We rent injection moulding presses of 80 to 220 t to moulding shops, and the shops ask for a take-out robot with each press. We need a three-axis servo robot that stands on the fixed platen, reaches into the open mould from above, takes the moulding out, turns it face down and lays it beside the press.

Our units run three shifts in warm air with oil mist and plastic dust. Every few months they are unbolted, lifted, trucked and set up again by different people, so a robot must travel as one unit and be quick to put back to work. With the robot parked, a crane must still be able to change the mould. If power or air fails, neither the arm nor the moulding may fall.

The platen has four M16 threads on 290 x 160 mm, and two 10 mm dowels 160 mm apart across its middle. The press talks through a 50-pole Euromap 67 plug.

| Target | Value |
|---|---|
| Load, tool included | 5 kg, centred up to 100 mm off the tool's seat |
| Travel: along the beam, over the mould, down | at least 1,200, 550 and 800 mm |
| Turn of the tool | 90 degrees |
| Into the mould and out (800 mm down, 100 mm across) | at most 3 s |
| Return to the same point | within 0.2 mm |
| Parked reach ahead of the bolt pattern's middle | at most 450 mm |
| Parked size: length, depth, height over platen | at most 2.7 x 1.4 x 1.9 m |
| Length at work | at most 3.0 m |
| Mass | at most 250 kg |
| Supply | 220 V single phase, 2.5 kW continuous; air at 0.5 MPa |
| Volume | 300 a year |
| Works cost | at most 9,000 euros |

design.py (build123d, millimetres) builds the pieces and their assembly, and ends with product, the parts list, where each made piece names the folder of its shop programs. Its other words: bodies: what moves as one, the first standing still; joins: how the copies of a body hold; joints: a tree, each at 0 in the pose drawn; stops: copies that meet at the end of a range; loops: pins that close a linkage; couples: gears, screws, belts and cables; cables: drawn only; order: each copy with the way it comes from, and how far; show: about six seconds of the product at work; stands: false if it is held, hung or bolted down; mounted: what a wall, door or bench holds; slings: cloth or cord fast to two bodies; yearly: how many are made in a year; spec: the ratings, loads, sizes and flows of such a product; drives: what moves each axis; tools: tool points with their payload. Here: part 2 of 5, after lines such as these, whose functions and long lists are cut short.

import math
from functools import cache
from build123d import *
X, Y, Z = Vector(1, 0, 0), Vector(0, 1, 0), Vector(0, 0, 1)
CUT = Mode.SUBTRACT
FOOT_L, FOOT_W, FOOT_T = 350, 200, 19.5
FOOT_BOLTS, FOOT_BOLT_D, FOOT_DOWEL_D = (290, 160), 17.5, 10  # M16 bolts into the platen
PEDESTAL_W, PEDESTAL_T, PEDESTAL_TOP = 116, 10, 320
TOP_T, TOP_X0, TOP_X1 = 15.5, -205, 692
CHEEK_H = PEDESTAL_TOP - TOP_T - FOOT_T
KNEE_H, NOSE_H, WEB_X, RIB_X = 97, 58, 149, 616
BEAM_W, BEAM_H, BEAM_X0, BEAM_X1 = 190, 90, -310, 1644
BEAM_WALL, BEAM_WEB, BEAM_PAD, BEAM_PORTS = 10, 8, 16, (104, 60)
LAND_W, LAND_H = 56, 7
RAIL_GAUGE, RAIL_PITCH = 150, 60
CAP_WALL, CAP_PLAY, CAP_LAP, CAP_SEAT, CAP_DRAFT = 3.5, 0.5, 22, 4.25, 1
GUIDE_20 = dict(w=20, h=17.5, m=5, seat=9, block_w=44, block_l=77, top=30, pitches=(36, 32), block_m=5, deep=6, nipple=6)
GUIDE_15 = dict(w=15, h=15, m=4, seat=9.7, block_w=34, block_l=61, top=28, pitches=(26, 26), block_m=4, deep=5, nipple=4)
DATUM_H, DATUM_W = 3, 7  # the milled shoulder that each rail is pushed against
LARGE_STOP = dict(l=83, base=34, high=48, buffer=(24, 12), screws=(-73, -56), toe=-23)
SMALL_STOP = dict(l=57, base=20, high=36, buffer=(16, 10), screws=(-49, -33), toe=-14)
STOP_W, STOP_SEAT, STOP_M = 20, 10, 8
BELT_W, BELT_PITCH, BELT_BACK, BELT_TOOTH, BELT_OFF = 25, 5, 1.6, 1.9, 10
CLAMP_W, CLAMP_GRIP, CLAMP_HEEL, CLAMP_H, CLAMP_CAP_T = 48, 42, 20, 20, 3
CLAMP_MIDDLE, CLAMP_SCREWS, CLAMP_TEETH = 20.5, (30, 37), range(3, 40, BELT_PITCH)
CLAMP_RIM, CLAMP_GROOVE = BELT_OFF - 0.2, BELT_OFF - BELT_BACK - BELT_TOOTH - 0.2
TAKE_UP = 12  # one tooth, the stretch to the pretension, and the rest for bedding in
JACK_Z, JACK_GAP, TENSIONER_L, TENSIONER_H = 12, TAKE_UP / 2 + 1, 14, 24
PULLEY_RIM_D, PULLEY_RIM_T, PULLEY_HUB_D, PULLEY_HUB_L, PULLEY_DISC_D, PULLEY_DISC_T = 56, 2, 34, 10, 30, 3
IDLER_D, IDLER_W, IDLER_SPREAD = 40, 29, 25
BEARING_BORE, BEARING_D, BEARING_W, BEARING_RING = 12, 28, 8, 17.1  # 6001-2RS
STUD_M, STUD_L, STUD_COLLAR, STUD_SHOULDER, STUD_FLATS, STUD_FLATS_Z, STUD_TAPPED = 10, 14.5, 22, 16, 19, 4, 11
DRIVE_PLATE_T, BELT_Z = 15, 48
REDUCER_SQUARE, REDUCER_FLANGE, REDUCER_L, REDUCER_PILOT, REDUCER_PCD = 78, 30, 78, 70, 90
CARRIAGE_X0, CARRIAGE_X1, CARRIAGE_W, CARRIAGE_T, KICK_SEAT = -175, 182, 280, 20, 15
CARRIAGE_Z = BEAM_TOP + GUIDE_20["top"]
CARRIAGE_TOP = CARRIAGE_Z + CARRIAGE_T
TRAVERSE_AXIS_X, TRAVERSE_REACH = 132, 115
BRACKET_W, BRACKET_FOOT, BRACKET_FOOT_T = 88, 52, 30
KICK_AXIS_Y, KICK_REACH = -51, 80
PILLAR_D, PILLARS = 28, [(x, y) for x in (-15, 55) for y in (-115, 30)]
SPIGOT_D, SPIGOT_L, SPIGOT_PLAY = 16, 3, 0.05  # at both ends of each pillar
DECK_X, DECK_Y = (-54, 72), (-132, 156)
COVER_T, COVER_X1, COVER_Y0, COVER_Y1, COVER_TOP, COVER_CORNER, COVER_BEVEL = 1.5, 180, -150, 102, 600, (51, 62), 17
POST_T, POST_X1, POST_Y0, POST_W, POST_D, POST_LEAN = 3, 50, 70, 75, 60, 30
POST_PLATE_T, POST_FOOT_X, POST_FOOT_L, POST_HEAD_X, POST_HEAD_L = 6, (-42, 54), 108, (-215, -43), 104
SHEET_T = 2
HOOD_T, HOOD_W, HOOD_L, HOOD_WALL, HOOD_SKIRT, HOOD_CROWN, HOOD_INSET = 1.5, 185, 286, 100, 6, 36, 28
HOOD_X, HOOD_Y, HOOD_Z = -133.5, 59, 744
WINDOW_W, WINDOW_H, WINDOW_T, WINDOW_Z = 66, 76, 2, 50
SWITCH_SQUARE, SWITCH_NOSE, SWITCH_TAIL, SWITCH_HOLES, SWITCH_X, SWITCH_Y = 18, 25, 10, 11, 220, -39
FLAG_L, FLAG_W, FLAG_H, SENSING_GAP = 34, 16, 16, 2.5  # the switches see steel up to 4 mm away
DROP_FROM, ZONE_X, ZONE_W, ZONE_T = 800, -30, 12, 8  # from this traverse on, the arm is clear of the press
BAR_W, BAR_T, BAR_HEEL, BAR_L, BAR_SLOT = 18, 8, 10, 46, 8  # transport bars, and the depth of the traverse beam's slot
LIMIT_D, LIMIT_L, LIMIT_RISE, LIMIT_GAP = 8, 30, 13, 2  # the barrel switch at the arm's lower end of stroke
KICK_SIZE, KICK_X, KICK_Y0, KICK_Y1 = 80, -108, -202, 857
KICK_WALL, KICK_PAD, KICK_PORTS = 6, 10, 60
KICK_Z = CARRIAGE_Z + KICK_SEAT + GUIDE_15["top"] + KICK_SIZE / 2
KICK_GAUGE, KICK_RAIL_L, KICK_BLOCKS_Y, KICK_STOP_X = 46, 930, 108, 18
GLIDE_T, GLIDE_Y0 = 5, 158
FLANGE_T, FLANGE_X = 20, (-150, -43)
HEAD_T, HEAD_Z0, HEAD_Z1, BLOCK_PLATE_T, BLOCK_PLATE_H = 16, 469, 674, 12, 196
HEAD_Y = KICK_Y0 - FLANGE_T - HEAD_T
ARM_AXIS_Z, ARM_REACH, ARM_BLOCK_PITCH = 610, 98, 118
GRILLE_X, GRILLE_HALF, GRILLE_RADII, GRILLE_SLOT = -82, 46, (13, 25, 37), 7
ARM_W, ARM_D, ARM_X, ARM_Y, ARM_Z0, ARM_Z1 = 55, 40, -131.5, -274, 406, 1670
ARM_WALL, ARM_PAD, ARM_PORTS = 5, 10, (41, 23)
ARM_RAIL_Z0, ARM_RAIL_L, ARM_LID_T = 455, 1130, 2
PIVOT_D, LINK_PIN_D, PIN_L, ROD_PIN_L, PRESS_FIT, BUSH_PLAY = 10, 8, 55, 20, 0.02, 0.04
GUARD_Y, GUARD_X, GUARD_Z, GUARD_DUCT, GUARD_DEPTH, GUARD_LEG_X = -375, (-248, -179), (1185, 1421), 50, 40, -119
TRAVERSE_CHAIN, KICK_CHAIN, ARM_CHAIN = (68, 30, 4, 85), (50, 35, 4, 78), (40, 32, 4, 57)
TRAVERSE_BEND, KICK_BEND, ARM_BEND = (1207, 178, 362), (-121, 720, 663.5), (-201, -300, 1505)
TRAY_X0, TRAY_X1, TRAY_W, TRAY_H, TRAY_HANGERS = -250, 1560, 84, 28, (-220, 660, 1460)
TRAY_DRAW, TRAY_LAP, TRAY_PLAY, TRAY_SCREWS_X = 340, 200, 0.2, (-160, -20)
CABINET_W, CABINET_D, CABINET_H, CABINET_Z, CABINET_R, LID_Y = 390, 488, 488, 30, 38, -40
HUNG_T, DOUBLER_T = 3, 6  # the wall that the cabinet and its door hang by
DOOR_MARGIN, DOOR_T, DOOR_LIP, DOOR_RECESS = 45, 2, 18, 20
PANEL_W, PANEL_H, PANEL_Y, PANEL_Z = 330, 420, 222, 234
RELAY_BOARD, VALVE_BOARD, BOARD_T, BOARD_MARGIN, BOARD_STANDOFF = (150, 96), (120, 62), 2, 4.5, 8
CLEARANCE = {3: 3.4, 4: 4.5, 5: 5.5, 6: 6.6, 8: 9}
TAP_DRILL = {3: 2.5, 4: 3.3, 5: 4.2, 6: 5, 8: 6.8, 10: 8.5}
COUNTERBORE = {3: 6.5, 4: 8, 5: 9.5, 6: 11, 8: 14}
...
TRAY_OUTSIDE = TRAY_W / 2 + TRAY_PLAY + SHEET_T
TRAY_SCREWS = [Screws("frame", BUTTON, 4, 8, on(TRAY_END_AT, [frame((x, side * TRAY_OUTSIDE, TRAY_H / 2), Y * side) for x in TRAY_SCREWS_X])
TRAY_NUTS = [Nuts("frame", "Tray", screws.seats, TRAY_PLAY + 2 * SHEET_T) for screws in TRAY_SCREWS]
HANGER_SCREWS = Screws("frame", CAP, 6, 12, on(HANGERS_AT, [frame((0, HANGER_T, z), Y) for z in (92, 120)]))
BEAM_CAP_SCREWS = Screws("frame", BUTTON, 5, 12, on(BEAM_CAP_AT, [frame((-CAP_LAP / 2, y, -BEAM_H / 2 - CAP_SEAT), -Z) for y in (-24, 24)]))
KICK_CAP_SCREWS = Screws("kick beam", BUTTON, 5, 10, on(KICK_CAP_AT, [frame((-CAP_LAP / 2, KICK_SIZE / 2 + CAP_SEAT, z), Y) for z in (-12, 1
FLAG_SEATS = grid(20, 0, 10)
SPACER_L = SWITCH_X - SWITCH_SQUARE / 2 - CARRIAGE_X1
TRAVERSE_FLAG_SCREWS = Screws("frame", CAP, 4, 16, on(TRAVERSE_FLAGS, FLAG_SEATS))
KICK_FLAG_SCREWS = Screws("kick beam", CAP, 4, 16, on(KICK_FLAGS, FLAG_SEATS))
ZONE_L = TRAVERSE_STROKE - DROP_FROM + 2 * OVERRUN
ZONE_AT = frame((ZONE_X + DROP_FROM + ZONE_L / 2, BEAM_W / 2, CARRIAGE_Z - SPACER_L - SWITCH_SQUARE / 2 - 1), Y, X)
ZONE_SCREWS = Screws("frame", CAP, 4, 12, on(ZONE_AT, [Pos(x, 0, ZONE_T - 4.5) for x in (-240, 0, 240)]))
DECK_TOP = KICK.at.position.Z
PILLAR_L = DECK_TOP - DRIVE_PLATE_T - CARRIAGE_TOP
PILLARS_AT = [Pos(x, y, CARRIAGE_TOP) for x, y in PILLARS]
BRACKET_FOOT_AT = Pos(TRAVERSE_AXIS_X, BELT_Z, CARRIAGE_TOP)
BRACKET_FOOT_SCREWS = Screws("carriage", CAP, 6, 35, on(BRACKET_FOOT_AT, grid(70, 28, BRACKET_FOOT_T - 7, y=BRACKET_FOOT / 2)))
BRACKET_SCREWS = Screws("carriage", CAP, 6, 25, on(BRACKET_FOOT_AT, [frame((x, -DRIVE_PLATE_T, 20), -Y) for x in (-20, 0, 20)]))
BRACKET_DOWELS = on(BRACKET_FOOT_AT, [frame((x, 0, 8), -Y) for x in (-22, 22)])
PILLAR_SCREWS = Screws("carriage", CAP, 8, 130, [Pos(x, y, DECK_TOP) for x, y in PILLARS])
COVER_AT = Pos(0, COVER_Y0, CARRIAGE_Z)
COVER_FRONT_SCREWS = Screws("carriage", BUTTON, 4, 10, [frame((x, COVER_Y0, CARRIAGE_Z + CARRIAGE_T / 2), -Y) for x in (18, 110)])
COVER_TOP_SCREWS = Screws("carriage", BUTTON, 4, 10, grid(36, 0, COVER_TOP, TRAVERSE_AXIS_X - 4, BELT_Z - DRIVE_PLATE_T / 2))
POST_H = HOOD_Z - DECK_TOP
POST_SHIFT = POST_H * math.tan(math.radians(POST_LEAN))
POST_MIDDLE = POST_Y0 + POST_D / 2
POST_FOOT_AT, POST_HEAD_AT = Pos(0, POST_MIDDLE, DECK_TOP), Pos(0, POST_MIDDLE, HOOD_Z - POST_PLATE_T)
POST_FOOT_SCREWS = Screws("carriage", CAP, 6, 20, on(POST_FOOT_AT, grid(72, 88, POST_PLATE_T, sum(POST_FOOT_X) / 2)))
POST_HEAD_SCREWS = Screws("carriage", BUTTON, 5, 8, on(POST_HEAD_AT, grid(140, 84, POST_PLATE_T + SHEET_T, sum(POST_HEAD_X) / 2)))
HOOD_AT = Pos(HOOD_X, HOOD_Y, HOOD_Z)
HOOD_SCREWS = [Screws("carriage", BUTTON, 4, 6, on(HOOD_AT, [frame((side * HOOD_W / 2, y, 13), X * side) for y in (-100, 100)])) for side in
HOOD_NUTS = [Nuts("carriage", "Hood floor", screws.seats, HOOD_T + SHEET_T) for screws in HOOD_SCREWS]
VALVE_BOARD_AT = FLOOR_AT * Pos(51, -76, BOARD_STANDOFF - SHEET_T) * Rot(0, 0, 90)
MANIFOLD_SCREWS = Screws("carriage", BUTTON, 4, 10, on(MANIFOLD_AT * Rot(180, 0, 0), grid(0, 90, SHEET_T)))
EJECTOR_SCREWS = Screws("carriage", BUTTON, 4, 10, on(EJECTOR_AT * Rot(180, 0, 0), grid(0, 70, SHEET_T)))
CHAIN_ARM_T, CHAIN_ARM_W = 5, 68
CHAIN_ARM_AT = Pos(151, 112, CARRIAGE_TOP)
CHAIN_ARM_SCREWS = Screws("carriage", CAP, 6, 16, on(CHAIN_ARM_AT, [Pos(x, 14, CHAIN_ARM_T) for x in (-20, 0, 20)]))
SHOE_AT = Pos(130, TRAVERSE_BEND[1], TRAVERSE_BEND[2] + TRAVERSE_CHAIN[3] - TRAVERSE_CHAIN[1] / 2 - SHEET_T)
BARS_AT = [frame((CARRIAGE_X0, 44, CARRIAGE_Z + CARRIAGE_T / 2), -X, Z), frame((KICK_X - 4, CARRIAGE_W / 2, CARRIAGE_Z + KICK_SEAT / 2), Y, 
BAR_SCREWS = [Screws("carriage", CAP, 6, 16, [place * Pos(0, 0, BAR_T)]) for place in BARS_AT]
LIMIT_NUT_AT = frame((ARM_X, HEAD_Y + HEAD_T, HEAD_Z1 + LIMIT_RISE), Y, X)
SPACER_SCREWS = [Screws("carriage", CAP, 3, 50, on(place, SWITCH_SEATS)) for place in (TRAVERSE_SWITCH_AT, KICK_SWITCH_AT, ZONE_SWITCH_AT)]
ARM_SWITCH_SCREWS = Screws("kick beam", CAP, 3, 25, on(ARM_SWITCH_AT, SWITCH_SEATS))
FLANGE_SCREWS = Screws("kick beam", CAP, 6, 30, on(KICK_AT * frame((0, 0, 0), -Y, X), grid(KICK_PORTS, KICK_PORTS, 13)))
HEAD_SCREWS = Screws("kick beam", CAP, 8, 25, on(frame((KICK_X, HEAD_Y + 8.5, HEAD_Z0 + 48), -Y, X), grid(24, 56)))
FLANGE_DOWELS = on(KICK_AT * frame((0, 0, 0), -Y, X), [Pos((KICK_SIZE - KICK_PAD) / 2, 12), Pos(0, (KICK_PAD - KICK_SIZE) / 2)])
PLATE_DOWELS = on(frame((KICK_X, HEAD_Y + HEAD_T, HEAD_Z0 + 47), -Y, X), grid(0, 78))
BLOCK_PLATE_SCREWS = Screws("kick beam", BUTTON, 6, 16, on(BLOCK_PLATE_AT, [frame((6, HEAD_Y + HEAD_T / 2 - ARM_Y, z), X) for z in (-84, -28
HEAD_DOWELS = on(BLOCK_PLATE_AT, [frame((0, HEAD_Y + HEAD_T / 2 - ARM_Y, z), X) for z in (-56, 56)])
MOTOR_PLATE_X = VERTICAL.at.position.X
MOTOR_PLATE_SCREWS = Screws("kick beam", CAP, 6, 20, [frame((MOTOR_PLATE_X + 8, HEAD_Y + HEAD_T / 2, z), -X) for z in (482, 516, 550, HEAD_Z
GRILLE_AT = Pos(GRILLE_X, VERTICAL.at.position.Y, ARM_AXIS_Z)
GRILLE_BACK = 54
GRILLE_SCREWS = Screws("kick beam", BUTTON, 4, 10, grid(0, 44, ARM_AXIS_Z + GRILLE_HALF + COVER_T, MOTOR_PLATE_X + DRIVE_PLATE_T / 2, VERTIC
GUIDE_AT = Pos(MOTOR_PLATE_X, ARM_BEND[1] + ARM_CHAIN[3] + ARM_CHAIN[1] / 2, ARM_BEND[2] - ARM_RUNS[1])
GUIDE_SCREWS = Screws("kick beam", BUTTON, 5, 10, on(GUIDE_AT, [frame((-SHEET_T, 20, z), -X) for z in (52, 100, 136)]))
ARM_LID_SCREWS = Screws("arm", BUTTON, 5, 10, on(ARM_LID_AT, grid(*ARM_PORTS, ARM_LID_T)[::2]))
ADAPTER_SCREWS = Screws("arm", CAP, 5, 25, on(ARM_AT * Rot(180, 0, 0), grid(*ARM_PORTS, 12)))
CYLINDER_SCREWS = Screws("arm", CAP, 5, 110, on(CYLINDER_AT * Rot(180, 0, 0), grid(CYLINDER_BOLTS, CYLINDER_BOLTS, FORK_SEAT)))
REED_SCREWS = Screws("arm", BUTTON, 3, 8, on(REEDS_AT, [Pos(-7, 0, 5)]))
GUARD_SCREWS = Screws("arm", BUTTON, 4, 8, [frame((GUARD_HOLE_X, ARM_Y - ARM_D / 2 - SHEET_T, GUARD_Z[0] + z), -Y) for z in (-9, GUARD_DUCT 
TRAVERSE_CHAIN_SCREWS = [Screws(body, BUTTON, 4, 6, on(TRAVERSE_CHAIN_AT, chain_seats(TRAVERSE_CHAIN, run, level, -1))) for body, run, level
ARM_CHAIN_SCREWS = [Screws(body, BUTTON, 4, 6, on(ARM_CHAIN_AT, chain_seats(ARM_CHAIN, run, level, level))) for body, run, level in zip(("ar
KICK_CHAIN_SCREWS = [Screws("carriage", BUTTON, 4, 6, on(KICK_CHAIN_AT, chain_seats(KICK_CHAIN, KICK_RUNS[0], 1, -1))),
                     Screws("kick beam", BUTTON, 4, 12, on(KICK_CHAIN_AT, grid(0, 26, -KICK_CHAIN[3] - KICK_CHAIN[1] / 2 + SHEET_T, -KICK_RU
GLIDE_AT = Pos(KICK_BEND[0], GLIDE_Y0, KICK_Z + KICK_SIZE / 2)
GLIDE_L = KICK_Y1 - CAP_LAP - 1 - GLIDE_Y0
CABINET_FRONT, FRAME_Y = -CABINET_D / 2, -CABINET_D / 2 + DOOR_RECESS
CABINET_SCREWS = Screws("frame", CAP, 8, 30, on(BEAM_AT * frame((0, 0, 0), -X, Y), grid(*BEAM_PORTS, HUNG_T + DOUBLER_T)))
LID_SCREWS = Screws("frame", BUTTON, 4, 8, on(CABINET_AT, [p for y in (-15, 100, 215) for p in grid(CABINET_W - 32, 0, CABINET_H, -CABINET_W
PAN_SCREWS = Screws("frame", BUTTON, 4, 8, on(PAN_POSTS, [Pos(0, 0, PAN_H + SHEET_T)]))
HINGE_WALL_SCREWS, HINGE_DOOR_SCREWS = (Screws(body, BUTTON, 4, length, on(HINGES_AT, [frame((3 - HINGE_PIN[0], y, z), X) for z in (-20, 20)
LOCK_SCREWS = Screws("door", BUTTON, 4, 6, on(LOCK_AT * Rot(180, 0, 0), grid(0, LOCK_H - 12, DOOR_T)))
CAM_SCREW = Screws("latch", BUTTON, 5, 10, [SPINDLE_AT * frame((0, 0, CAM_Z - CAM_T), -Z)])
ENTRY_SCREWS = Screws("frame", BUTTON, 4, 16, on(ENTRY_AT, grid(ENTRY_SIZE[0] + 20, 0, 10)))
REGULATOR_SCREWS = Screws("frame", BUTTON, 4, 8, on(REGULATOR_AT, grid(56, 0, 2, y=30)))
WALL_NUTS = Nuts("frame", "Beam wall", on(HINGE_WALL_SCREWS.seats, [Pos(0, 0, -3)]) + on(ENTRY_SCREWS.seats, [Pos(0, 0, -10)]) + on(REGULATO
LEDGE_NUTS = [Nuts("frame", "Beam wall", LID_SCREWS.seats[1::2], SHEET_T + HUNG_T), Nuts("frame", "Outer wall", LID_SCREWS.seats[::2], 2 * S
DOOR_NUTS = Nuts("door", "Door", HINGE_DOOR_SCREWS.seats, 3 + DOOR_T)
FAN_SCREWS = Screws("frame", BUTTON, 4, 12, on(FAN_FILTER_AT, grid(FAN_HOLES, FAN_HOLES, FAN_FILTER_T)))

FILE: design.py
MOUNT_L, CONTACT_BLOCK, ISOLATOR_BODY = 28, (30, 40, 46), (48, 48, 58)  # the depths are from the wall's outer face
STOP_BUTTON_AT, ISOLATOR_AT, MAINS_AT, PENDANT_AT, PRESS_SOCKET_AT = on(CABINET_AT, [frame((-CABINET_W, y, z), -X, Y) for y, z in ((-150, 390), (-60, 390), (20, 390), (-160, 300), (-70, 300))])
MOUNTS_AT = [STOP_BUTTON_AT, ISOLATOR_AT, MAINS_AT, PENDANT_AT]
PRESS_FLANGE, PRESS_HOLES, PRESS_CUT_OUT, PRESS_INSIDE = (102, 56, 4), (92, 42), (74, 48), 14  # Euromap 67: 50 poles in a size 32 A housing
PRESS_SOCKET_SCREWS = Screws("frame", BUTTON, 4, 10, on(PRESS_SOCKET_AT, grid(*PRESS_HOLES, PRESS_FLANGE[2])))
PRESS_SOCKET_NUTS = Nuts("frame", "Outer wall", PRESS_SOCKET_SCREWS.seats, PRESS_FLANGE[2] + SHEET_T)

# Mounting panel: x as the robot's, y up, z toward the door
PANEL_AT = CABINET_AT * frame((-CABINET_W / 2, PANEL_Y, PANEL_Z), -Y, X)
PANEL_GAP = CABINET_D / 2 - 2 * SHEET_T - PANEL_Y
PANEL_POSTS = on(PANEL_AT, grid(PANEL_W - 20, PANEL_H - 20, -SHEET_T - PANEL_GAP))
PANEL_BACK_SCREWS = Screws("frame", BUTTON, 5, 10, on(PANEL_POSTS, [frame((0, 0, -SHEET_T), -Z)]))
PANEL_SCREWS = Screws("frame", BUTTON, 5, 10, on(PANEL_POSTS, [Pos(0, 0, PANEL_GAP + SHEET_T)]))
AMPLIFIER, CONTROLLER, FILTER, RESISTOR = (44, 116, 140), (70, 116, 100), (50, 66, 36), (64, 220, 48)
AMPLIFIER_PLUGS, CONTROLLER_PLUGS = ("motor", "encoder", "safety", "bus", "mains"), ("supply", "signals", "relays", "pendant", "bus")  # from below
AMPLIFIERS_AT = on(PANEL_AT, [Pos(116 - 54 * k, 138, 0) for k in range(3)])
CONTROLLER_AT, FILTER_AT = on(PANEL_AT, [Pos(-72, 138, 0), Pos(-116, -155, 0)])


def lug_seats(size):
    return grid(0, size[1] + 14, 2)


GEAR_SCREWS = Screws("frame", BUTTON, 4, 8, on(AMPLIFIERS_AT, lug_seats(AMPLIFIER)) + on(CONTROLLER_AT, lug_seats(CONTROLLER)) + on(FILTER_AT, lug_seats(FILTER)))
DIN_L = 310
DIN_AT = PANEL_AT * Pos(0, -52, 0)
DIN_SCREWS = Screws("frame", BUTTON, 4, 6, on(DIN_AT, grid(DIN_L - 16, 0, 1)))
PANEL_NUTS = Nuts("frame", "Mounting panel", on(GEAR_SCREWS.seats, [Pos(0, 0, -2)]) + on(DIN_SCREWS.seats, [Pos(0, 0, -1)]), SHEET_T)
BREAKER, CONTACTOR, SAFETY_RELAY, SUPPLY, TERMINALS, EARTH_BAR = (36, 80, 72), (45, 76, 84), (45, 84, 100), (40, 90, 100), (50, 48, 44), (40, 48, 44)
BREAKER_AT, CONTACTOR_AT, SAFETY_RELAY_AT, SUPPLY_AT, TERMINALS_AT, EARTH_BAR_AT = on(DIN_AT, [Pos(x, 0, 0) for x in (-120, -76, -27, 22, 72, 120)])
RELAY_BOARD_AT = PANEL_AT * Pos(40, -160, BOARD_STANDOFF - SHEET_T)

# The braking resistor hangs outside, on the cabinet's back, and its two leads come in through a gland over the panel
RESISTOR_AT, GLAND_AT = on(CABINET_AT, [frame((-150, CABINET_D / 2, z), Y, -X) for z in (290, 466)])
GLAND_D, GLAND_WAYS = 16, (-2.5, 2.5)
RESISTOR_SCREWS = Screws("frame", BUTTON, 4, 8, on(RESISTOR_AT, lug_seats(RESISTOR)))
RESISTOR_NUTS = Nuts("frame", "Cabinet floor", RESISTOR_SCREWS.seats, 2 + SHEET_T)

# Earth points: studs on floor, wall, lid and door; screws in beam, carriage and kick beam. Each is masked against the paint, and
# has a serrated washer under the lug of one wire, whose barrel points along x. The screws go in dry, and the nuts lock themselves.
EARTH_STUDS_AT = on(CABINET_AT, [frame((40 - CABINET_W, 60, SHEET_T), Z, X), frame((-HUNG_T, -150, 270), -X, Z), frame((-50, 0, CABINET_H - SHEET_T), -Z, -Y), frame((-60, CABINET_FRONT + DOOR_T, 270), Y, -Z)])
EARTH_POINTS = {"frame": frame((BEAM_X0 + 50, BEAM_W / 2, PEDESTAL_TOP + 45), Y, -Z), "carriage": frame((60, CARRIAGE_W / 2, CARRIAGE_Z + CARRIAGE_T / 2), Y, X),
                "kick beam": frame((KICK_X - KICK_SIZE / 2, -150, KICK_Z + 15), -X, Y)}
EARTH_WASHERS_AT = on(EARTH_STUDS_AT, [Pos(0, 0, 1)]) + list(EARTH_POINTS.values())
LUGS_AT = on(EARTH_WASHERS_AT, [Pos(0, 0, EARTH_WASHER_T)])
EARTH_SCREWS = {body: Screws(body, BUTTON, 5, 10, [place * Pos(0, 0, EARTH_WASHER_T + LUG_T)]) for body, place in EARTH_POINTS.items()}


def board_holes(size, z=0):
    return grid(size[0] - 2 * BOARD_MARGIN, size[1] - 2 * BOARD_MARGIN, z)


RELAY_STANDOFFS, VALVE_STANDOFFS = (on(place, board_holes(size, -BOARD_STANDOFF)) for place, size in ((RELAY_BOARD_AT, RELAY_BOARD), (VALVE_BOARD_AT, VALVE_BOARD)))
RELAY_BOARD_SCREWS = Screws("frame", BUTTON, 3, 6, on(RELAY_BOARD_AT, board_holes(RELAY_BOARD, BOARD_T)))
VALVE_BOARD_SCREWS = Screws("carriage", BUTTON, 3, 6, on(VALVE_BOARD_AT, board_holes(VALVE_BOARD, BOARD_T)))


# ---------------------------------------------------------------- pedestal


def make_foot():
    with BuildPart() as foot:
        pad(oblong(-FOOT_L / 2, FOOT_L / 2, -FOOT_W / 2, FOOT_W / 2, 3), Z, 0, FOOT_T)
        bore(FOOT_BOLT_D, 0, FOOT_T, grid(*FOOT_BOLTS))
        bore(FOOT_DOWEL_D, 0, FOOT_T, grid(0, FOOT_BOLTS[1]))
    return foot.part


def make_cheek():
    half, flare, top = FOOT_L / 2, 90, CHEEK_H
    with BuildPart() as cheek:
        pad(outline((-half, 0), (half, 0), (half, KNEE_H, 26), (TOP_X1, top - NOSE_H, 40), (TOP_X1, top), (TOP_X0, top), (-half, flare + 20, 900)), Y, 0, PEDESTAL_T)
    return cheek.part


def make_web():
    half = PEDESTAL_W / 2 - PEDESTAL_T
    with BuildPart() as web:
        pad(oblong(-half, half, 0, CHEEK_H), X, -PEDESTAL_T / 2, PEDESTAL_T / 2)
        pad(slot((0, 170), (0, 225), 50), X, -PEDESTAL_T, PEDESTAL_T, CUT)  # vent for the oven
    return web.part


def make_nose_rib():
    half = PEDESTAL_W / 2 - PEDESTAL_T
    with BuildPart() as rib:
        pad(oblong(-half, half, -NOSE_H - 14, 0), X, -PEDESTAL_T / 2, PEDESTAL_T / 2)
    return rib.part


def make_top_plate():
    with BuildPart() as plate:
        pad(oblong(TOP_X0, TOP_X1, -BEAM_W / 2, BEAM_W / 2, 3), Z, 0, TOP_T)
        BEAM_SCREWS.clear(TOP_AT)
    return plate.part


# ---------------------------------------------------------------- beams


def beam_section():
    """Three cells, with pads under the rails and over the pedestal's screws, a shoulder inside each rail, and four screw ports."""
    w, h, (py, pz), boss = BEAM_W / 2, BEAM_H / 2, (p / 2 for p in BEAM_PORTS), 10
    datum = (RAIL_GAUGE - GUIDE_20["w"]) / 2
    top = [(w, h, 3), (datum, h), (datum, h + DATUM_H), (datum - DATUM_W, h + DATUM_H), (datum - DATUM_W, h), (LAND_W / 2 + 2, h), (LAND_W / 2, h + LAND_H)]
    face = outline((-w, -h, 3), (w, -h, 3), *top, *[(-y, *rest) for y, *rest in top[::-1]])
    inner, web, ceiling = py - BEAM_WEB / 2, py + BEAM_WEB / 2, h - BEAM_WALL
    half = [(py - boss, -ceiling, 2), (py - boss, -pz + 4, 2), (inner, -pz + boss, 2), (inner, pz - boss, 2), (py - boss, pz - 4, 2), (py - boss, ceiling, 2)]
    cells = [outline(*half, *[(-y, z, r) for y, z, r in half[::-1]])]
    for side in (-1, 1):
        corners = [(web, -pz + boss), (py + boss, -h + BEAM_PAD), (w - BEAM_WALL, -h + BEAM_PAD), (w - BEAM_WALL, h - BEAM_PAD), (py + boss, h - BEAM_PAD), (web, pz - boss)]
        cells.append(outline(*[(side * y, z, 2) for y, z in corners]))
    return (face - cells - [disc(TAP_DRILL[8], p.position.X, p.position.Y) for p in grid(*BEAM_PORTS)]).face()


def bar_slot():
    """Takes the tip of a transport bar."""
    return oblong(-BAR_W / 2 - 2, BAR_W / 2 + 2, -BAR_T / 2 - 0.5, BAR_T / 2 + 0.5, 3)


def make_traverse_beam():
    with BuildPart() as beam:
        pad(beam_section(), X, 0, BEAM_X1 - BEAM_X0)
        for screws in (BEAM_SCREWS, TRAVERSE_RAIL_SCREWS, TRAVERSE_STOP_SCREWS, TRAVERSE_FLAG_SCREWS, ZONE_SCREWS, HANGER_SCREWS, BEAM_CAP_SCREWS, EARTH_SCREWS["frame"]):
            screws.tap(BEAM_AT, 5)
        CABINET_SCREWS.tap(BEAM_AT, 3)
        TRAVERSE.tap_track(BEAM_AT)
        x, y, _ = (BEAM_AT.inverse() * BARS_AT[0] * Pos(0, 0, BAR_T / 2)).position
        pad(bar_slot().moved(Pos(x, y) * Rot(0, 0, 90)), Z, BEAM_H / 2 - BAR_SLOT, BEAM_H / 2, CUT)
    return beam.part


def bossed_tube(w, h, walls, ports, boss, r):
    """A hollow section with walls (left, right, bottom, top) and a boss for a screw in each corner."""
    x0, x1, y0, y1 = -w / 2 + walls[0], w / 2 - walls[1], -h / 2 + walls[2], h / 2 - walls[3]
    x, y = ports[0] / 2 - boss, ports[1] / 2 - boss
    corners = [(x0, -y), (-x, -y), (-x, y0), (x, y0), (x, -y), (x1, -y), (x1, y), (x, y), (x, y1), (-x, y1), (-x, y), (x0, y)]
    inside = outline(*[(*c, r if k % 3 == 1 else r / 3) for k, c in enumerate(corners)])
    return (oblong(-w / 2, w / 2, -h / 2, h / 2, 2) - inside).face()


KICK_DATUM = (KICK_GAUGE + GUIDE_15["w"]) / 2


def kick_section():
    tube = bossed_tube(KICK_SIZE, KICK_SIZE, (KICK_WALL, KICK_PAD, KICK_PAD, KICK_WALL), (KICK_PORTS, KICK_PORTS), 7, 3)
    shoulders = [oblong(side * KICK_DATUM, side * (KICK_DATUM + DATUM_W), -KICK_SIZE / 2 - DATUM_H, 1 - KICK_SIZE / 2) for side in (-1, 1)]
    return (tube + shoulders - [disc(TAP_DRILL[6], p.position.X, p.position.Y) for p in grid(KICK_PORTS, KICK_PORTS)]).face()


KICK_INLET_Y, KICK_OUTLET_Y = (80, 150), (-82, -22)


def make_kick_beam():
    half = KICK_SIZE / 2
    with BuildPart() as beam:
        pad(kick_section(), Y, 0, KICK_Y1 - KICK_Y0)
        for screws in (KICK_RAIL_SCREWS, *KICK_STOP_SCREWS, KICK_FLAG_SCREWS, KICK_CAP_SCREWS, KICK_CHAIN_SCREWS[1], EARTH_SCREWS["kick beam"]):
            screws.tap(KICK_AT)
        FLANGE_SCREWS.tap(KICK_AT, 3)
        dowel_holes(FLANGE_DOWELS, KICK_AT, tight=True)
        KICK.tap_track(KICK_AT)
        x, y, _ = (KICK_AT.inverse() * BARS_AT[1] * Pos(0, 0, BAR_T / 2)).position
        pad(bar_slot().moved(Pos(x, y)), Z, -half, -half + KICK_PAD + 1, CUT)
        # the cables enter ahead of the chain's end and leave beside the head
        pad(oblong(-22, 22, *(y - KICK_Y0 for y in KICK_INLET_Y), 7), Z, half - KICK_WALL - 1, half, CUT)
        pad(oblong(*(y - KICK_Y0 for y in KICK_OUTLET_Y), -21, 21, 7), X, -half, -half + KICK_WALL + 1, CUT)
    return beam.part


def make_glide_strip():
    with BuildPart() as strip:  # carries the kick chain's lower run clear over the end cap
        block(-KICK_CHAIN[0] / 2, KICK_CHAIN[0] / 2, 0, GLIDE_L, 0, GLIDE_T)
        KICK_CHAIN_SCREWS[1].clear(GLIDE_AT)
    return strip.part


def arm_section():
    shoulder = oblong(ARM_W / 2 - 1, ARM_W / 2 + DATUM_H, GUIDE_20["w"] / 2, GUIDE_20["w"] / 2 + DATUM_W)
    return (bossed_tube(ARM_W, ARM_D, (ARM_WALL, ARM_PAD, ARM_WALL, ARM_WALL), ARM_PORTS, 5.5, 1.5) + shoulder).face()


ARM_WINDOW = (26, 22, 72)


def make_arm():
    wide, low, high = ARM_WINDOW
    inlet = GUARD_Z[0] + GUARD_DUCT / 2 - ARM_Z0
    with BuildPart() as arm:
        pad(arm_section(), Z, 0, ARM_Z1 - ARM_Z0)
        for screws in (ARM_RAIL_SCREWS, ARM_STOP_SCREWS, GUARD_SCREWS, ADAPTER_SCREWS, ARM_LID_SCREWS):
            screws.tap(ARM_AT, 3)
        VERTICAL.tap_track(ARM_AT)
        pad(oblong(-wide / 2, wide / 2, low, high, 5), Y, -ARM_D / 2, -ARM_D / 2 + ARM_WALL + 1, CUT)
        pad(oblong(-wide / 2, 5, inlet - 19, inlet + 19, 5), Y, -ARM_D / 2, -ARM_D / 2 + ARM_WALL + 1, CUT)  # the tubes enter
        pad(slot((0, low + 14), (0, high), 11), X, -ARM_W / 2, -ARM_W / 2 + ARM_WALL + 1, CUT)  # the wrist's tubes leave
    return arm.part


def make_arm_lid():
    with BuildPart() as lid:
        pad(oblong(-ARM_W / 2, ARM_W / 2, -ARM_D / 2, ARM_D / 2, 2), Z, 0, ARM_LID_T)
        ARM_LID_SCREWS.clear(ARM_LID_AT)
    return lid.part


def cap_body(w, low, high, tip, crown, grow, start):
    """A drafted box with a bowed end, grow larger all round than the beam's end at x = 0."""
    side = lambda x: grow - x * math.tan(math.radians(CAP_DRAFT))
    knee = tip - crown
    rim = [(knee, high + side(knee)), (start, high + side(start)), (start, low - side(start)), (knee, low - side(knee))]
    face = Face(Wire([Edge.make_three_point_arc(rim[3], (tip, (low + high) / 2), rim[0]), *Wire.make_polygon(rim, close=False).edges()]))
    with BuildPart() as body:
        pad(face.fillet_2d(grow + 2, face.vertices().group_by(Axis.X)[-1]), Y, -w, w)
        pad(outline(*[(x, j * (w / 2 + side(x))) for x, j in ((start, -1), (tip + 1, -1), (tip + 1, 1), (start, 1))]), Z, low - 9, high + 9, Mode.INTERSECT)
        flanks = body.faces().sort_by(Axis.Y)
        fillet([edge for flank in (flanks[0], flanks[-1]) for edge in flank.edges() if edge.center().X > start + 1], grow + 0.5)
    return body.part


def end_cap(w, low, high, length, crown, screws, place):
    """A moulded cap that laps over the end of a beam, with a rib under each screw."""
    outer = cap_body(w, low, high, length, crown, CAP_WALL + CAP_PLAY, -CAP_LAP)
    inner = cap_body(w, low, high, length - CAP_WALL, crown, CAP_PLAY, -CAP_LAP - 1)
    seats = [frame(p.position, axis_of(p), X) for p in screws.seen_from(place)]
    with BuildPart() as cap:
        add(outer)
        add(inner, mode=CUT)
        with Locations(on(seats, [Pos(CAP_LAP / 2, 0, -CAP_SEAT) * Rot(0, CAP_DRAFT, 0) * Pos(-CAP_LAP - 1, 0, 0)])):
            Box(CAP_LAP + length, 12, 2, align=(Align.MIN, Align.CENTER, Align.MIN))
        add(outer, mode=Mode.INTERSECT)
        block(-2 * CAP_LAP, -CAP_LAP, -w, w, 2 * low, 2 * high, CUT)
        screws.clear(place)
    return cap.part


def make_beam_cap():
    return end_cap(BEAM_W, -BEAM_H / 2, BEAM_H / 2 + LAND_H, 30, 12, BEAM_CAP_SCREWS, BEAM_CAP_AT)


def make_kick_cap():
    return end_cap(KICK_SIZE, -KICK_SIZE / 2 - DATUM_H, KICK_SIZE / 2, 14, 7, KICK_CAP_SCREWS, KICK_CAP_AT)


def end_stop(stop):
    """A base with a neck that leans over the rail's end and carries the buffer."""
    (d, out), high, base, back = stop["buffer"], stop["high"], stop["base"], -stop["l"]
    nose, top, heel, toe = -out, high + d / 2 + 3, stop["screws"][1] + 7, stop["toe"]
    with BuildPart() as piece:
        pad(outline((back, 0), (toe, 0), (toe, base - 12, 4.5), (nose, high - d / 2 - 1, 3), (nose, top, 2), (nose - 14, top, 8), (heel, base, 4.5), (back, base, 2)), Y, -STOP_W / 2, STOP_W / 2)
        bore(CLEARANCE[STOP_M], -STOP_SEAT, 0, stop_seats(stop))
        bore(COUNTERBORE[STOP_M], 0, top, stop_seats(stop))
        threaded(6, 8, [buffer_seat(stop)])
    return piece.part


def make_large_stop():
    return end_stop(LARGE_STOP)


def make_small_stop():
    return end_stop(SMALL_STOP)


def make_flag():
    with BuildPart() as flag:  # steel target of an inductive switch
        block(-FLAG_L / 2, FLAG_L / 2, -FLAG_W / 2, FLAG_W / 2, 0, FLAG_H)
        bore(CLEARANCE[4], -FLAG_H, 0, FLAG_SEATS)
        bore(COUNTERBORE[4], 0, FLAG_H, FLAG_SEATS)
    return flag.part


def make_zone_strip():
    with BuildPart() as strip:  # steel target along the drop zone, on the beam's back
        block(-ZONE_L / 2, ZONE_L / 2, -ZONE_W / 2, ZONE_W / 2, 0, ZONE_T)
        ZONE_SCREWS.clear(ZONE_AT, sunk=ZONE_T)
    return strip.part


def make_tray():
    half = TRAY_W / 2
    with BuildPart() as tray:  # carries the traverse chain's lower run
        add(folded(SHEET_T, *section_walls([(-half, TRAY_H), (-half, 0), (half, 0), (half, TRAY_H)], X, 0, TRAY_X1 - TRAY_X0)))
        TRAVERSE_CHAIN_SCREWS[1].clear(TRAY_AT)
        for nuts in TRAY_NUTS:
            nuts.holes(TRAY_AT)
    return tray.part


def make_tray_extension():
    half, (first, last) = TRAY_OUTSIDE, TRAY_SCREWS_X
    with BuildPart() as sleeve:  # slides on the tray; the screws that clamp it also end its travel
        add(folded(SHEET_T, *section_walls([(-half, TRAY_H), (-half, -SHEET_T), (half, -SHEET_T), (half, TRAY_H)], X, -TRAY_DRAW - TRAY_LAP, 0)))
        pad(slot((first - TRAY_DRAW, TRAY_H / 2), (last, TRAY_H / 2), CLEARANCE[4]), Y, -half, half, CUT)
    return sleeve.part


def make_tray_hanger():
    reach = TRAVERSE_BEND[1] + TRAY_W / 2 - BEAM_W / 2
    with BuildPart() as hanger:
        add(folded(HANGER_T, *section_walls([(0, 134), (0, -HANGER_T), (reach, -HANGER_T)], X, -HANGER_W / 2, HANGER_W / 2), radii={1: 5}))
        HANGER_SCREWS.clear(HANGERS_AT[0])
    return hanger.part


# ---------------------------------------------------------------- belt drives


def make_clamp_base():
    land, half, rim, channel = BELT_OFF - BELT_BACK, CLAMP_W / 2, CLAMP_RIM, BELT_W / 2 + 0.1
    with BuildPart() as base:
        pad(outline((0, 0), (CLAMP_GRIP + CLAMP_HEEL, 0), (CLAMP_GRIP + CLAMP_HEEL, CLAMP_H), (CLAMP_GRIP, CLAMP_H), (CLAMP_GRIP, rim), (0, rim)), Y, -half, half)
        pad(outline((-1, -channel), (CLAMP_GRIP, -channel, 3), (CLAMP_GRIP, channel, 3), (-1, channel)), Z, land, rim, CUT)
        grooves = [slot((x, -channel), (x, channel), 3.2) for x in CLAMP_TEETH]
        pad(grooves, Z, CLAMP_GROOVE, rim, CUT)
        pad([slot((x - TAKE_UP / 2, y), (x + TAKE_UP / 2, y), CLEARANCE[5]) for x, y, _ in (seat.position for seat in BASE_SEATS)], Z, 0, rim, CUT)
        bore(4, -BELT_OFF - CLAMP_CAP_T, 0, CLAMP_SEATS)
        bore(6, -CLAMP_HEEL, 0, [frame((CLAMP_GRIP + CLAMP_HEEL, 0, JACK_Z), X)])
    return base.part


def make_clamp_cap():
    reach = (TAKE_UP + COUNTERBORE[5]) / 2
    with BuildPart() as cap:  # notched round the heads of the base's screws
        pad(oblong(0, 2 * CLAMP_MIDDLE, -CLAMP_W / 2 - 1, CLAMP_W / 2 + 1, 2), Z, 0, CLAMP_CAP_T)
        pad([oblong(CLAMP_MIDDLE - reach, CLAMP_MIDDLE + reach, side * (CLAMP_SCREWS[1] - COUNTERBORE[5]) / 2, side * CLAMP_W, 4) for side in (-1, 1)], Z, 0, CLAMP_CAP_T, CUT)
        bore(CLEARANCE[4], 0, CLAMP_CAP_T, grid(*CLAMP_SCREWS, x=CLAMP_MIDDLE))
    return cap.part


def make_tension_block():
    with BuildPart() as piece:
        pad(oblong(0, TENSIONER_L, -CLAMP_W / 2 - 2, CLAMP_W / 2 + 2, 2), Z, 0, TENSIONER_H)
        bore(CLEARANCE[5], -TENSIONER_H, 0, TENSIONER_SEATS)
        bore(COUNTERBORE[5], 0, TENSIONER_H, TENSIONER_SEATS)
        bore(CLEARANCE[6], -TENSIONER_L, 0, [JACK_SEAT])
    return piece.part


def make_pulley_disc():
    with BuildPart() as piece:  # holds the pulley against the shaft's shoulder
        pad(disc(PULLEY_DISC_D) - disc(CLEARANCE[6]), Z, 0, PULLEY_DISC_T)
    return piece.part

def idler_profile():
    r, seat, step = IDLER_D / 2, (BEARING_D - PRESS_FIT) / 2, BEARING_D / 2 - 2
    half = [(step, BEARING_W), (seat, BEARING_W), (seat, 0.4), (seat + 0.4, 0), (r - 0.5, 0), (r, 0.5)]
    return half + [(x, IDLER_W - z) for x, z in half[::-1]]


def make_idler():
    with BuildPart() as idler:
        turned(idler_profile())
    return idler.part


def sleeve_profile():
    inner, outer, length = BEARING_BORE / 2 + 0.1, STUD_SHOULDER / 2, IDLER_W - 2 * BEARING_W
    return [(inner, 0), (outer, 0), (outer, length), (inner, length)]


def make_bearing_sleeve():
    with BuildPart() as sleeve:  # keeps the inner rings apart
        turned(sleeve_profile())
    return sleeve.part


STUD_SEAT_Z = IDLER_Z - DRIVE_PLATE_T
STUD_RELIEF, STUD_END = (7.8, 3), STUD_SEAT_Z + IDLER_W - 0.5  # it ends short, so that the washer clamps the inner rings


def stud_profile():
    (neck, relief), r, collar, seat, end = STUD_RELIEF, STUD_M / 2, STUD_COLLAR / 2, BEARING_BORE / 2, STUD_END
    return [(0, -STUD_L), (r - 1, -STUD_L), (r, -STUD_L + 1), (r, -relief), (neck / 2, -relief), (neck / 2, 0), (collar, 0), (collar, 12), (STUD_SHOULDER / 2, 15),
            (STUD_SHOULDER / 2, STUD_SEAT_Z), (seat, STUD_SEAT_Z), (seat, end - 0.5), (seat - 0.5, end), (0, end)]


def make_idler_stud():
    with BuildPart() as stud:
        turned(stud_profile())
        pad([oblong(side * STUD_FLATS / 2, side * STUD_COLLAR, -STUD_COLLAR, STUD_COLLAR) for side in (-1, 1)], Z, STUD_FLATS_Z, STUD_SEAT_Z, CUT)
        threaded(5, STUD_TAPPED, [Pos(0, 0, STUD_END)])
    return stud.part


# ---------------------------------------------------------------- carriage


def make_carriage_plate():
    half, front, (dx, dy) = CARRIAGE_W / 2, COVER_Y0 + COVER_T, COVER_CORNER
    corner = COVER_X1 - dx - 3
    notch = (TRAVERSE_AXIS_X - BRACKET_W / 2 - 7, -25, BELT_Z)
    with BuildPart() as plate:
        pad(outline((CARRIAGE_X0, -half, 4), (-14, -half, 12), (0, front, 4), (corner, front, 4), (CARRIAGE_X1, front + (CARRIAGE_X1 - corner) * dy / dx, 4), (CARRIAGE_X1, notch[1], 2),
                    (notch[0], notch[1], 6.5), (notch[0], notch[2], 6.5), (CARRIAGE_X1, notch[2], 2), (CARRIAGE_X1, half, 4), (CARRIAGE_X0, half, 4)), Z, 0, CARRIAGE_T)
        seat = (KICK_GAUGE + GUIDE_15["block_w"]) / 2
        block(KICK_X - seat - 3, KICK_X + seat, -half, half, KICK_SEAT, CARRIAGE_T, CUT)  # seat of the kick blocks, whose +x flank is their datum
        datum_holes(TRAVERSE_DATUMS, CARRIAGE_AT, CARRIAGE_T)
        bore(SPIGOT_D, -SPIGOT_L - 0.5, 0, on(CARRIAGE_AT.inverse(), PILLARS_AT))
        bore(60, 0, CARRIAGE_T, [Pos(KICK.at.position.X + 8, KICK_AXIS_Y + 8)])  # lightens the plate
        TRAVERSE_BLOCK_SCREWS.clear(CARRIAGE_AT, sunk=10)
        KICK_BLOCK_SCREWS.clear(CARRIAGE_AT, sunk=10)
        for screws in (BRACKET_FOOT_SCREWS, CHAIN_ARM_SCREWS, PILLAR_SCREWS):
            screws.tap(CARRIAGE_AT, 10)
        for screws in (COVER_FRONT_SCREWS, *SPACER_SCREWS, *BAR_SCREWS, EARTH_SCREWS["carriage"]):
            screws.tap(CARRIAGE_AT)
    return plate.part


def make_drive_bracket():
    half, axis = BRACKET_W / 2, TRAVERSE.at.position.Z
    top, bevel = COVER_TOP - COVER_T - axis, COVER_BEVEL
    with BuildPart() as bracket:  # carries the traverse drive; its tongue takes the idlers down to the belt
        pad(outline((-half, 4 - TRAVERSE_REACH, 4), (half, 4 - TRAVERSE_REACH, 4), (half, top - bevel), (half - bevel, top), (-half, top, 4)), Z, 0, DRIVE_PLATE_T)
        TRAVERSE.seat()
        BRACKET_SCREWS.clear(TRAVERSE.at)
        dowel_holes(BRACKET_DOWELS, TRAVERSE.at, tight=False)
        COVER_TOP_SCREWS.tap(TRAVERSE.at)
    return bracket.part


def make_bracket_foot():
    with BuildPart() as foot:  # holds the drive bracket upright on the carriage
        pad(oblong(-BRACKET_W / 2, BRACKET_W / 2, 0, BRACKET_FOOT, 2), Z, 0, BRACKET_FOOT_T)
        BRACKET_FOOT_SCREWS.clear(BRACKET_FOOT_AT, sunk=10)
        BRACKET_SCREWS.tap(BRACKET_FOOT_AT)
        dowel_holes(BRACKET_DOWELS, BRACKET_FOOT_AT, tight=True)
    return foot.part


def pillar_profile():
    inner, spigot = CLEARANCE[8] / 2, (SPIGOT_D - SPIGOT_PLAY) / 2
    half = [(inner, -SPIGOT_L), (spigot - 0.5, -SPIGOT_L), (spigot, 0.5 - SPIGOT_L), (spigot, 0), (PILLAR_D / 2, 0)]
    return half + [(r, PILLAR_L - z) for r, z in half[::-1]]


def make_pillar():
    with BuildPart() as pillar:
        turned(pillar_profile())
    return pillar.part


DUCT_L, DUCT_W, DECK_DUCT_X, HOOD_DUCT_X, DECK_HOLE = 58, 48, POST_X1 - 39, POST_X1 - POST_SHIFT - POST_W / 2, (20, 14, 32)


def duct(x, y=0):
    """The cables' way into the post and out of it."""
    return oblong(x - DUCT_L / 2, x + DUCT_L / 2, y - DUCT_W / 2, y + DUCT_W / 2, 8)


def make_kick_deck():
    x, y, _ = KICK.at.position
    with BuildPart() as deck:  # carries the kick drive and the post; its own x is the robot's y
        pad(oblong(DECK_Y[0] - y, DECK_Y[1] - y, DECK_X[0] - x, DECK_X[1] - x, 8), Z, 0, DRIVE_PLATE_T)
        KICK.seat()
        pad(duct(DECK_DUCT_X - x, y - POST_MIDDLE).moved(Rot(0, 0, 90)), Z, 0, DRIVE_PLATE_T, CUT)
        bore(DECK_HOLE[2], 0, DRIVE_PLATE_T, [Pos(DECK_HOLE[1] - y, DECK_HOLE[0] - x)])  # cable way to the kick motor
        PILLAR_SCREWS.clear(KICK.at)
        bore(SPIGOT_D, PILLAR_L, PILLAR_L + SPIGOT_L + 0.5, on(KICK.at.inverse(), PILLARS_AT))
        POST_FOOT_SCREWS.tap(KICK.at, 5)
    return deck.part


def make_carriage_cover():
    w, d, h, b, (dx, dy) = COVER_X1, COVER_Y1 - COVER_Y0, COVER_TOP - CARRIAGE_Z, COVER_BEVEL, COVER_CORNER
    knee, skirt = (dx - b) * dy / dx, 32
    flange_x, flange_y = KICK.at.position.X + REDUCER_SQUARE / 2 + 4, KICK_AXIS_Y + REDUCER_SQUARE / 2 + 4 - COVER_Y0
    with BuildPart() as cover:
        add(folded(COVER_T,
                   [(0, 0, h), (w - dx, 0, h), (w - b, knee, h), (w - b, d, h), (0, d, h)],
                   [(0, 0, h), (w - dx, 0, h), (w - dx, 0, 0), (0, 0, 0, 4)],
                   [(w - dx, 0, h), (w - b, knee, h), (w, dy, h - b), (w, dy, 0), (w - dx, 0, 0)],
                   [(w - b, knee, h), (w - b, d, h), (w, d, h - b), (w, dy, h - b)],
                   [(w, dy, h - b), (w, d, h - b), (w, d, skirt, 4), (w, dy, skirt)]))
        pad([f.moved(Pos((dy + d) / 2, 79)) for f in hatch(d - dy - 18, 70, 19, 6)], X, w - COVER_T, w, CUT)
        # the reducer, its cables and the post rise through the top
        pad(outline((-1, 22), (flange_x, 22, 6), (flange_x, flange_y, 6), (44, flange_y, 3), (44, d + 1), (-1, d + 1)), Z, h - COVER_T, h, CUT)
        pad([disc(34, 76, 172), disc(12, 93, 107)], Z, h - COVER_T, h, CUT)
        COVER_FRONT_SCREWS.clear(COVER_AT)
        COVER_TOP_SCREWS.clear(COVER_AT)
    return cover.part


def make_post():
    w, d, lean = POST_W, POST_D, math.tan(math.radians(POST_LEAN))
    low, high, heel = POST_PLATE_T, POST_H - POST_PLATE_T, POST_PLATE_T + 4
    web = [(-heel * lean, 0, heel), (-heel * lean, d, heel), (-high * lean, d, high), (-high * lean, 0, high)]
    flange = [(-heel * lean, heel), (-high * lean, high), (-high * lean - w, high), (-low * lean - w, low), (-heel * lean - (heel - low) / lean, low)]
    with BuildPart() as post:
        add(folded(POST_T, web, *[[(x, y, z) for x, z in flange] for y in (0, d)]))
        pad([slot((-z * lean - 60, z), (-z * lean - 36, z + 26), 6) for z in range(20, 124, 17)], Y, 0, d, CUT)
    return post.part


def make_post_foot():
    with BuildPart() as foot:
        pad(oblong(*POST_FOOT_X, -POST_FOOT_L / 2, POST_FOOT_L / 2, 6) - duct(DECK_DUCT_X), Z, 0, POST_PLATE_T)
        POST_FOOT_SCREWS.clear(POST_FOOT_AT)
    return foot.part


def make_post_head():
    with BuildPart() as head:  # carries the hood's floor, inside the hood's skirt
        pad(oblong(*POST_HEAD_X, -POST_HEAD_L / 2, POST_HEAD_L / 2, 6) - duct(HOOD_DUCT_X), Z, 0, POST_PLATE_T)
        POST_HEAD_SCREWS.tap(POST_HEAD_AT)
    return head.part


def make_hood_floor():
    w, l, lip = HOOD_W / 2 - HOOD_T, HOOD_L / 2 - HOOD_T - 1, 22
    x, half = KICK_BEND[0] - HOOD_X, KICK_CHAIN[0] / 2
    root, drop, tip = 100, KICK_BEND[2] + KICK_CHAIN[3] - KICK_CHAIN[1] / 2 - SHEET_T - HOOD_Z, 166
    with BuildPart() as floor:
        add(folded(SHEET_T,
                   [(-w, -l, 0), (-w, l, 0), (x - half - 3, l, 0), (x - half - 3, root, 0), (x + half + 3, root, 0), (x + half + 3, l, 0), (w, l, 0), (w, -l, 0)],
                   *[[(side, -l, 0), (side, l, 0), (side, l, lip, 4), (side, -l, lip, 4)] for side in (-w, w)],
                   [(x - half, root, 0), (x + half, root, 0), (x + half, root, drop), (x - half, root, drop)],
                   [(x - half, root, drop), (x + half, root, drop), (x + half, tip, drop, 4), (x - half, tip, drop, 4)]))
        pad(duct(HOOD_DUCT_X - HOOD_X, POST_MIDDLE - HOOD_Y), Z, 0, SHEET_T, CUT)
        for screws in (POST_HEAD_SCREWS, MANIFOLD_SCREWS, EJECTOR_SCREWS, KICK_CHAIN_SCREWS[0]):
            screws.clear(HOOD_AT)
        for nuts in HOOD_NUTS:
            nuts.holes(HOOD_AT)
        bore(4.2, 0, SHEET_T, on(HOOD_AT.inverse(), VALVE_STANDOFFS))
    return floor.part


def make_hood():
    w, l, top = HOOD_W / 2, HOOD_L / 2, HOOD_WALL + HOOD_CROWN
    signs = [(-1, -1), (1, -1), (1, 1), (-1, 1)]
    crown, eaves, hem = ([(i * (w - inset), j * (l - inset), z) for i, j in signs] for inset, z in ((HOOD_INSET, top), (0, HOOD_WALL), (0, -HOOD_SKIRT)))
    x, half = KICK_BEND[0] - HOOD_X, KICK_CHAIN[0] / 2 + 3
    with BuildPart() as hood:
        add(folded(HOOD_T, crown, *[[upper[k - 1], upper[k], lower[k], lower[k - 1]] for upper, lower in ((crown, eaves), (eaves, hem)) for k in range(4)]))
        pad(oblong(-4 - WINDOW_W / 2, -4 + WINDOW_W / 2, WINDOW_Z - WINDOW_H / 2, WINDOW_Z + WINDOW_H / 2, 4), Y, -l, -l + HOOD_T, CUT)
        pad([slot((-42, 82), (-18, 82), 9), slot((22, 56), (46, 56), 9)], X, w - HOOD_T, w, CUT)
        pad(oblong(x - half, x + half, -15, 20, 4), Y, l - HOOD_T, l, CUT)  # the chain leaves here
        for screws in HOOD_SCREWS:
            screws.clear(HOOD_AT)
    return hood.part


def make_window():
    with BuildPart() as pane:
        pad(oblong(-WINDOW_W / 2 - 8, WINDOW_W / 2 + 8, -WINDOW_H / 2 - 8, WINDOW_H / 2 + 8, 4), Z, 0, WINDOW_T)
    return pane.part


def make_chain_arm():
    with BuildPart() as arm:
        pad(oblong(-CHAIN_ARM_W / 2, CHAIN_ARM_W / 2, 0, 160, 6), Z, 0, CHAIN_ARM_T)
        pad([slot((0, y - 5), (0, y + 5), 30) for y in (70, 128)], Z, 0, CHAIN_ARM_T, CUT)
        CHAIN_ARM_SCREWS.clear(CHAIN_ARM_AT)
    return arm.part


def make_chain_shoe():
    half, high, length = TRAVERSE_CHAIN[0] / 2 + SHEET_T + 1, CARRIAGE_TOP - SHOE_AT.position.Z, 140
    with BuildPart() as shoe:
        add(folded(SHEET_T, [(0, -half, 0), (0, half, 0), (length, half, 0), (length, -half, 0)],
                   *[[(0, y, 0), (length, y, 0), (length, y, 12), (70, y, high), (0, y, high)] for y in (-half, half)]))
        TRAVERSE_CHAIN_SCREWS[0].clear(SHOE_AT)
    return shoe.part


def make_transport_bar():
    with BuildPart() as bar:
        pad(oblong(-BAR_HEEL, BAR_L, -BAR_W / 2, BAR_W / 2, 2), Z, 0, BAR_T)
        BAR_SCREWS[0].clear(BARS_AT[0])
    return bar.part


def make_switch_spacer():
    with BuildPart() as spacer:
        pad(oblong(-6, 8, -SWITCH_SQUARE / 2 - 1, SWITCH_SQUARE / 2 + 1, 2), Z, 0, SPACER_L)
        bore(CLEARANCE[3], 0, SPACER_L, grid(0, SWITCH_HOLES))
    return spacer.part


# ---------------------------------------------------------------- head


def make_beam_flange():
    with BuildPart() as flange:
        pad(oblong(FLANGE_X[0] - KICK_X, FLANGE_X[1] - KICK_X, HEAD_Z0 - KICK_Z, KICK_SIZE / 2, 2), Y, -FLANGE_T, 0)
        FLANGE_SCREWS.clear(KICK_AT, sunk=10)
        HEAD_SCREWS.tap(KICK_AT, 6)
        dowel_holes(FLANGE_DOWELS, KICK_AT, tight=False)
        dowel_holes(PLATE_DOWELS, KICK_AT, tight=True)
        ARM_SWITCH_SCREWS.tap(KICK_AT)
    return flange.part


def make_head_plate():
    left, high = MOTOR_PLATE_X + DRIVE_PLATE_T - HEAD_AT.position.X, HEAD_Z1 - HEAD_Z0
    low, up = (ARM_AXIS_Z - HEAD_Z0 + side * (IDLER_SPREAD + IDLER_D / 2 + 3) for side in (-1, 1))
    x, crest = ARM_X - HEAD_AT.position.X, high + LIMIT_RISE + LIMIT_D
    lug = [(x + 10, high, 6.5), (x + 10, crest, 4), (x - 10, crest, 4), (x - 10, high, 6.5)]  # holds the arm's lower limit switch
    with BuildPart() as plate:  # the idlers reach the belt through its throat
        pad(outline((left, 0), (0, 0), (0, high), *lug, (left, high), (left, up), (-32, up, 7), (-32, low, 7), (left, low)), Y, 0, HEAD_T)
        bore(LIMIT_D, -HEAD_T, 0, [HEAD_AT.inverse() * LIMIT_NUT_AT])
        HEAD_SCREWS.clear(HEAD_AT, sunk=10)
        dowel_holes(PLATE_DOWELS, HEAD_AT, tight=False)
        BLOCK_PLATE_SCREWS.tap(HEAD_AT)
        dowel_holes(HEAD_DOWELS, HEAD_AT, tight=True)
        MOTOR_PLATE_SCREWS.tap(HEAD_AT)
    return plate.part


def make_block_plate():
    front, step, half = -GUIDE_20["block_w"] / 2 - 1, HEAD_Y - ARM_Y, BLOCK_PLATE_H / 2
    with BuildPart() as plate:
        pad(oblong(front, step + HEAD_T, -half, half, 2), X, 0, BLOCK_PLATE_T)
        block(BLOCK_PLATE_T - 2, BLOCK_PLATE_T, step, step + HEAD_T, -half, half, CUT)
        pad([disc(26, 3, -ARM_BLOCK_PITCH / 2), disc(34, 3, 0), disc(26, 3, ARM_BLOCK_PITCH / 2)], X, 0, BLOCK_PLATE_T, CUT)
        ARM_BLOCK_SCREWS.clear(BLOCK_PLATE_AT, sunk=10)
        bore(CLEARANCE[6], -10, 0, BLOCK_PLATE_SCREWS.seen_from(BLOCK_PLATE_AT))
        bore(11.5, 0, 10, BLOCK_PLATE_SCREWS.seen_from(BLOCK_PLATE_AT))
        dowel_holes(HEAD_DOWELS, BLOCK_PLATE_AT, tight=False)
        datum_holes(ARM_DATUMS, BLOCK_PLATE_AT, BLOCK_PLATE_T)
    return plate.part


def make_motor_plate():
    front, top, bottom = HEAD_Y - 2 - VERTICAL.at.position.Y, ARM_AXIS_Z - HEAD_Z1, ARM_AXIS_Z - HEAD_Z0
    with BuildPart() as plate:  # carries the vertical drive; its own x points down
        pad(outline((top, front, 3), (bottom, front, 3), (bottom, front + 24, 3), (GRILLE_HALF + 12, front + 48, 10), (GRILLE_HALF, GRILLE_BACK, 3), (-GRILLE_HALF, GRILLE_BACK, 3),
                    (-GRILLE_HALF, front + 17.5, 6.5), (top, front + 17.5, 3)), Z, 0, DRIVE_PLATE_T)
        VERTICAL.seat()
        MOTOR_PLATE_SCREWS.clear(VERTICAL.at, sunk=10)
        GRILLE_SCREWS.tap(VERTICAL.at)
        GUIDE_SCREWS.tap(VERTICAL.at, 8)
    return plate.part


def make_grille_cover():
    front, back, top, low, left = HEAD_Y + HEAD_T + 7 - GRILLE_AT.position.Y, GRILLE_BACK + COVER_T + 0.5, GRILLE_HALF + COVER_T, -GRILLE_HALF, MOTOR_PLATE_X - GRILLE_X
    with BuildPart() as cover:
        add(folded(COVER_T,
                   [(0, front, low), (0, back, low), (0, back, top), (0, front, top)],
                   [(0, front, top), (0, back, top), (left, back, top), (left, front, top, 3)],
                   [(0, back, low), (0, back, top), (left, back, top), (left, back, low, 3)]))
        pad(ring_slots(GRILLE_RADII, GRILLE_SLOT, 5, y=-2), X, -COVER_T, 0, CUT)
        GRILLE_SCREWS.clear(GRILLE_AT)
    return cover.part


def make_chain_guide():
    left, deep, high = ARM_BEND[0] - ARM_CHAIN[0] / 2 - 3 - MOTOR_PLATE_X, ARM_CHAIN[1] + 3, 240
    with BuildPart() as guide:
        add(folded(SHEET_T,
                   [(left, 0, 0), (0, 0, 0), (0, 0, high), (left, 0, high)],
                   [(0, 0, 40), (0, 0, 148), (0, 32, 148, 4), (0, 32, 40, 4)],
                   [(left, 0, 52), (left, 0, high), (left, -deep, high, 6), (left, -deep, 52)],
                   [(left, -deep, 70), (left, -deep, 92), (left + 30, -deep, 92, 3), (left + 30, -deep, 70, 3)]))
        GUIDE_SCREWS.clear(GUIDE_AT)
        ARM_CHAIN_SCREWS[1].clear(GUIDE_AT)
    return guide.part


# ---------------------------------------------------------------- arm's chain bracket and wrist

GUARD_W, GUARD_H, GUARD_LEG = GUARD_X[1] - GUARD_X[0], GUARD_Z[1] - GUARD_Z[0], GUARD_LEG_X - GUARD_X[0]
GUARD_SLOPE, GUARD_THROAT = 40, 22
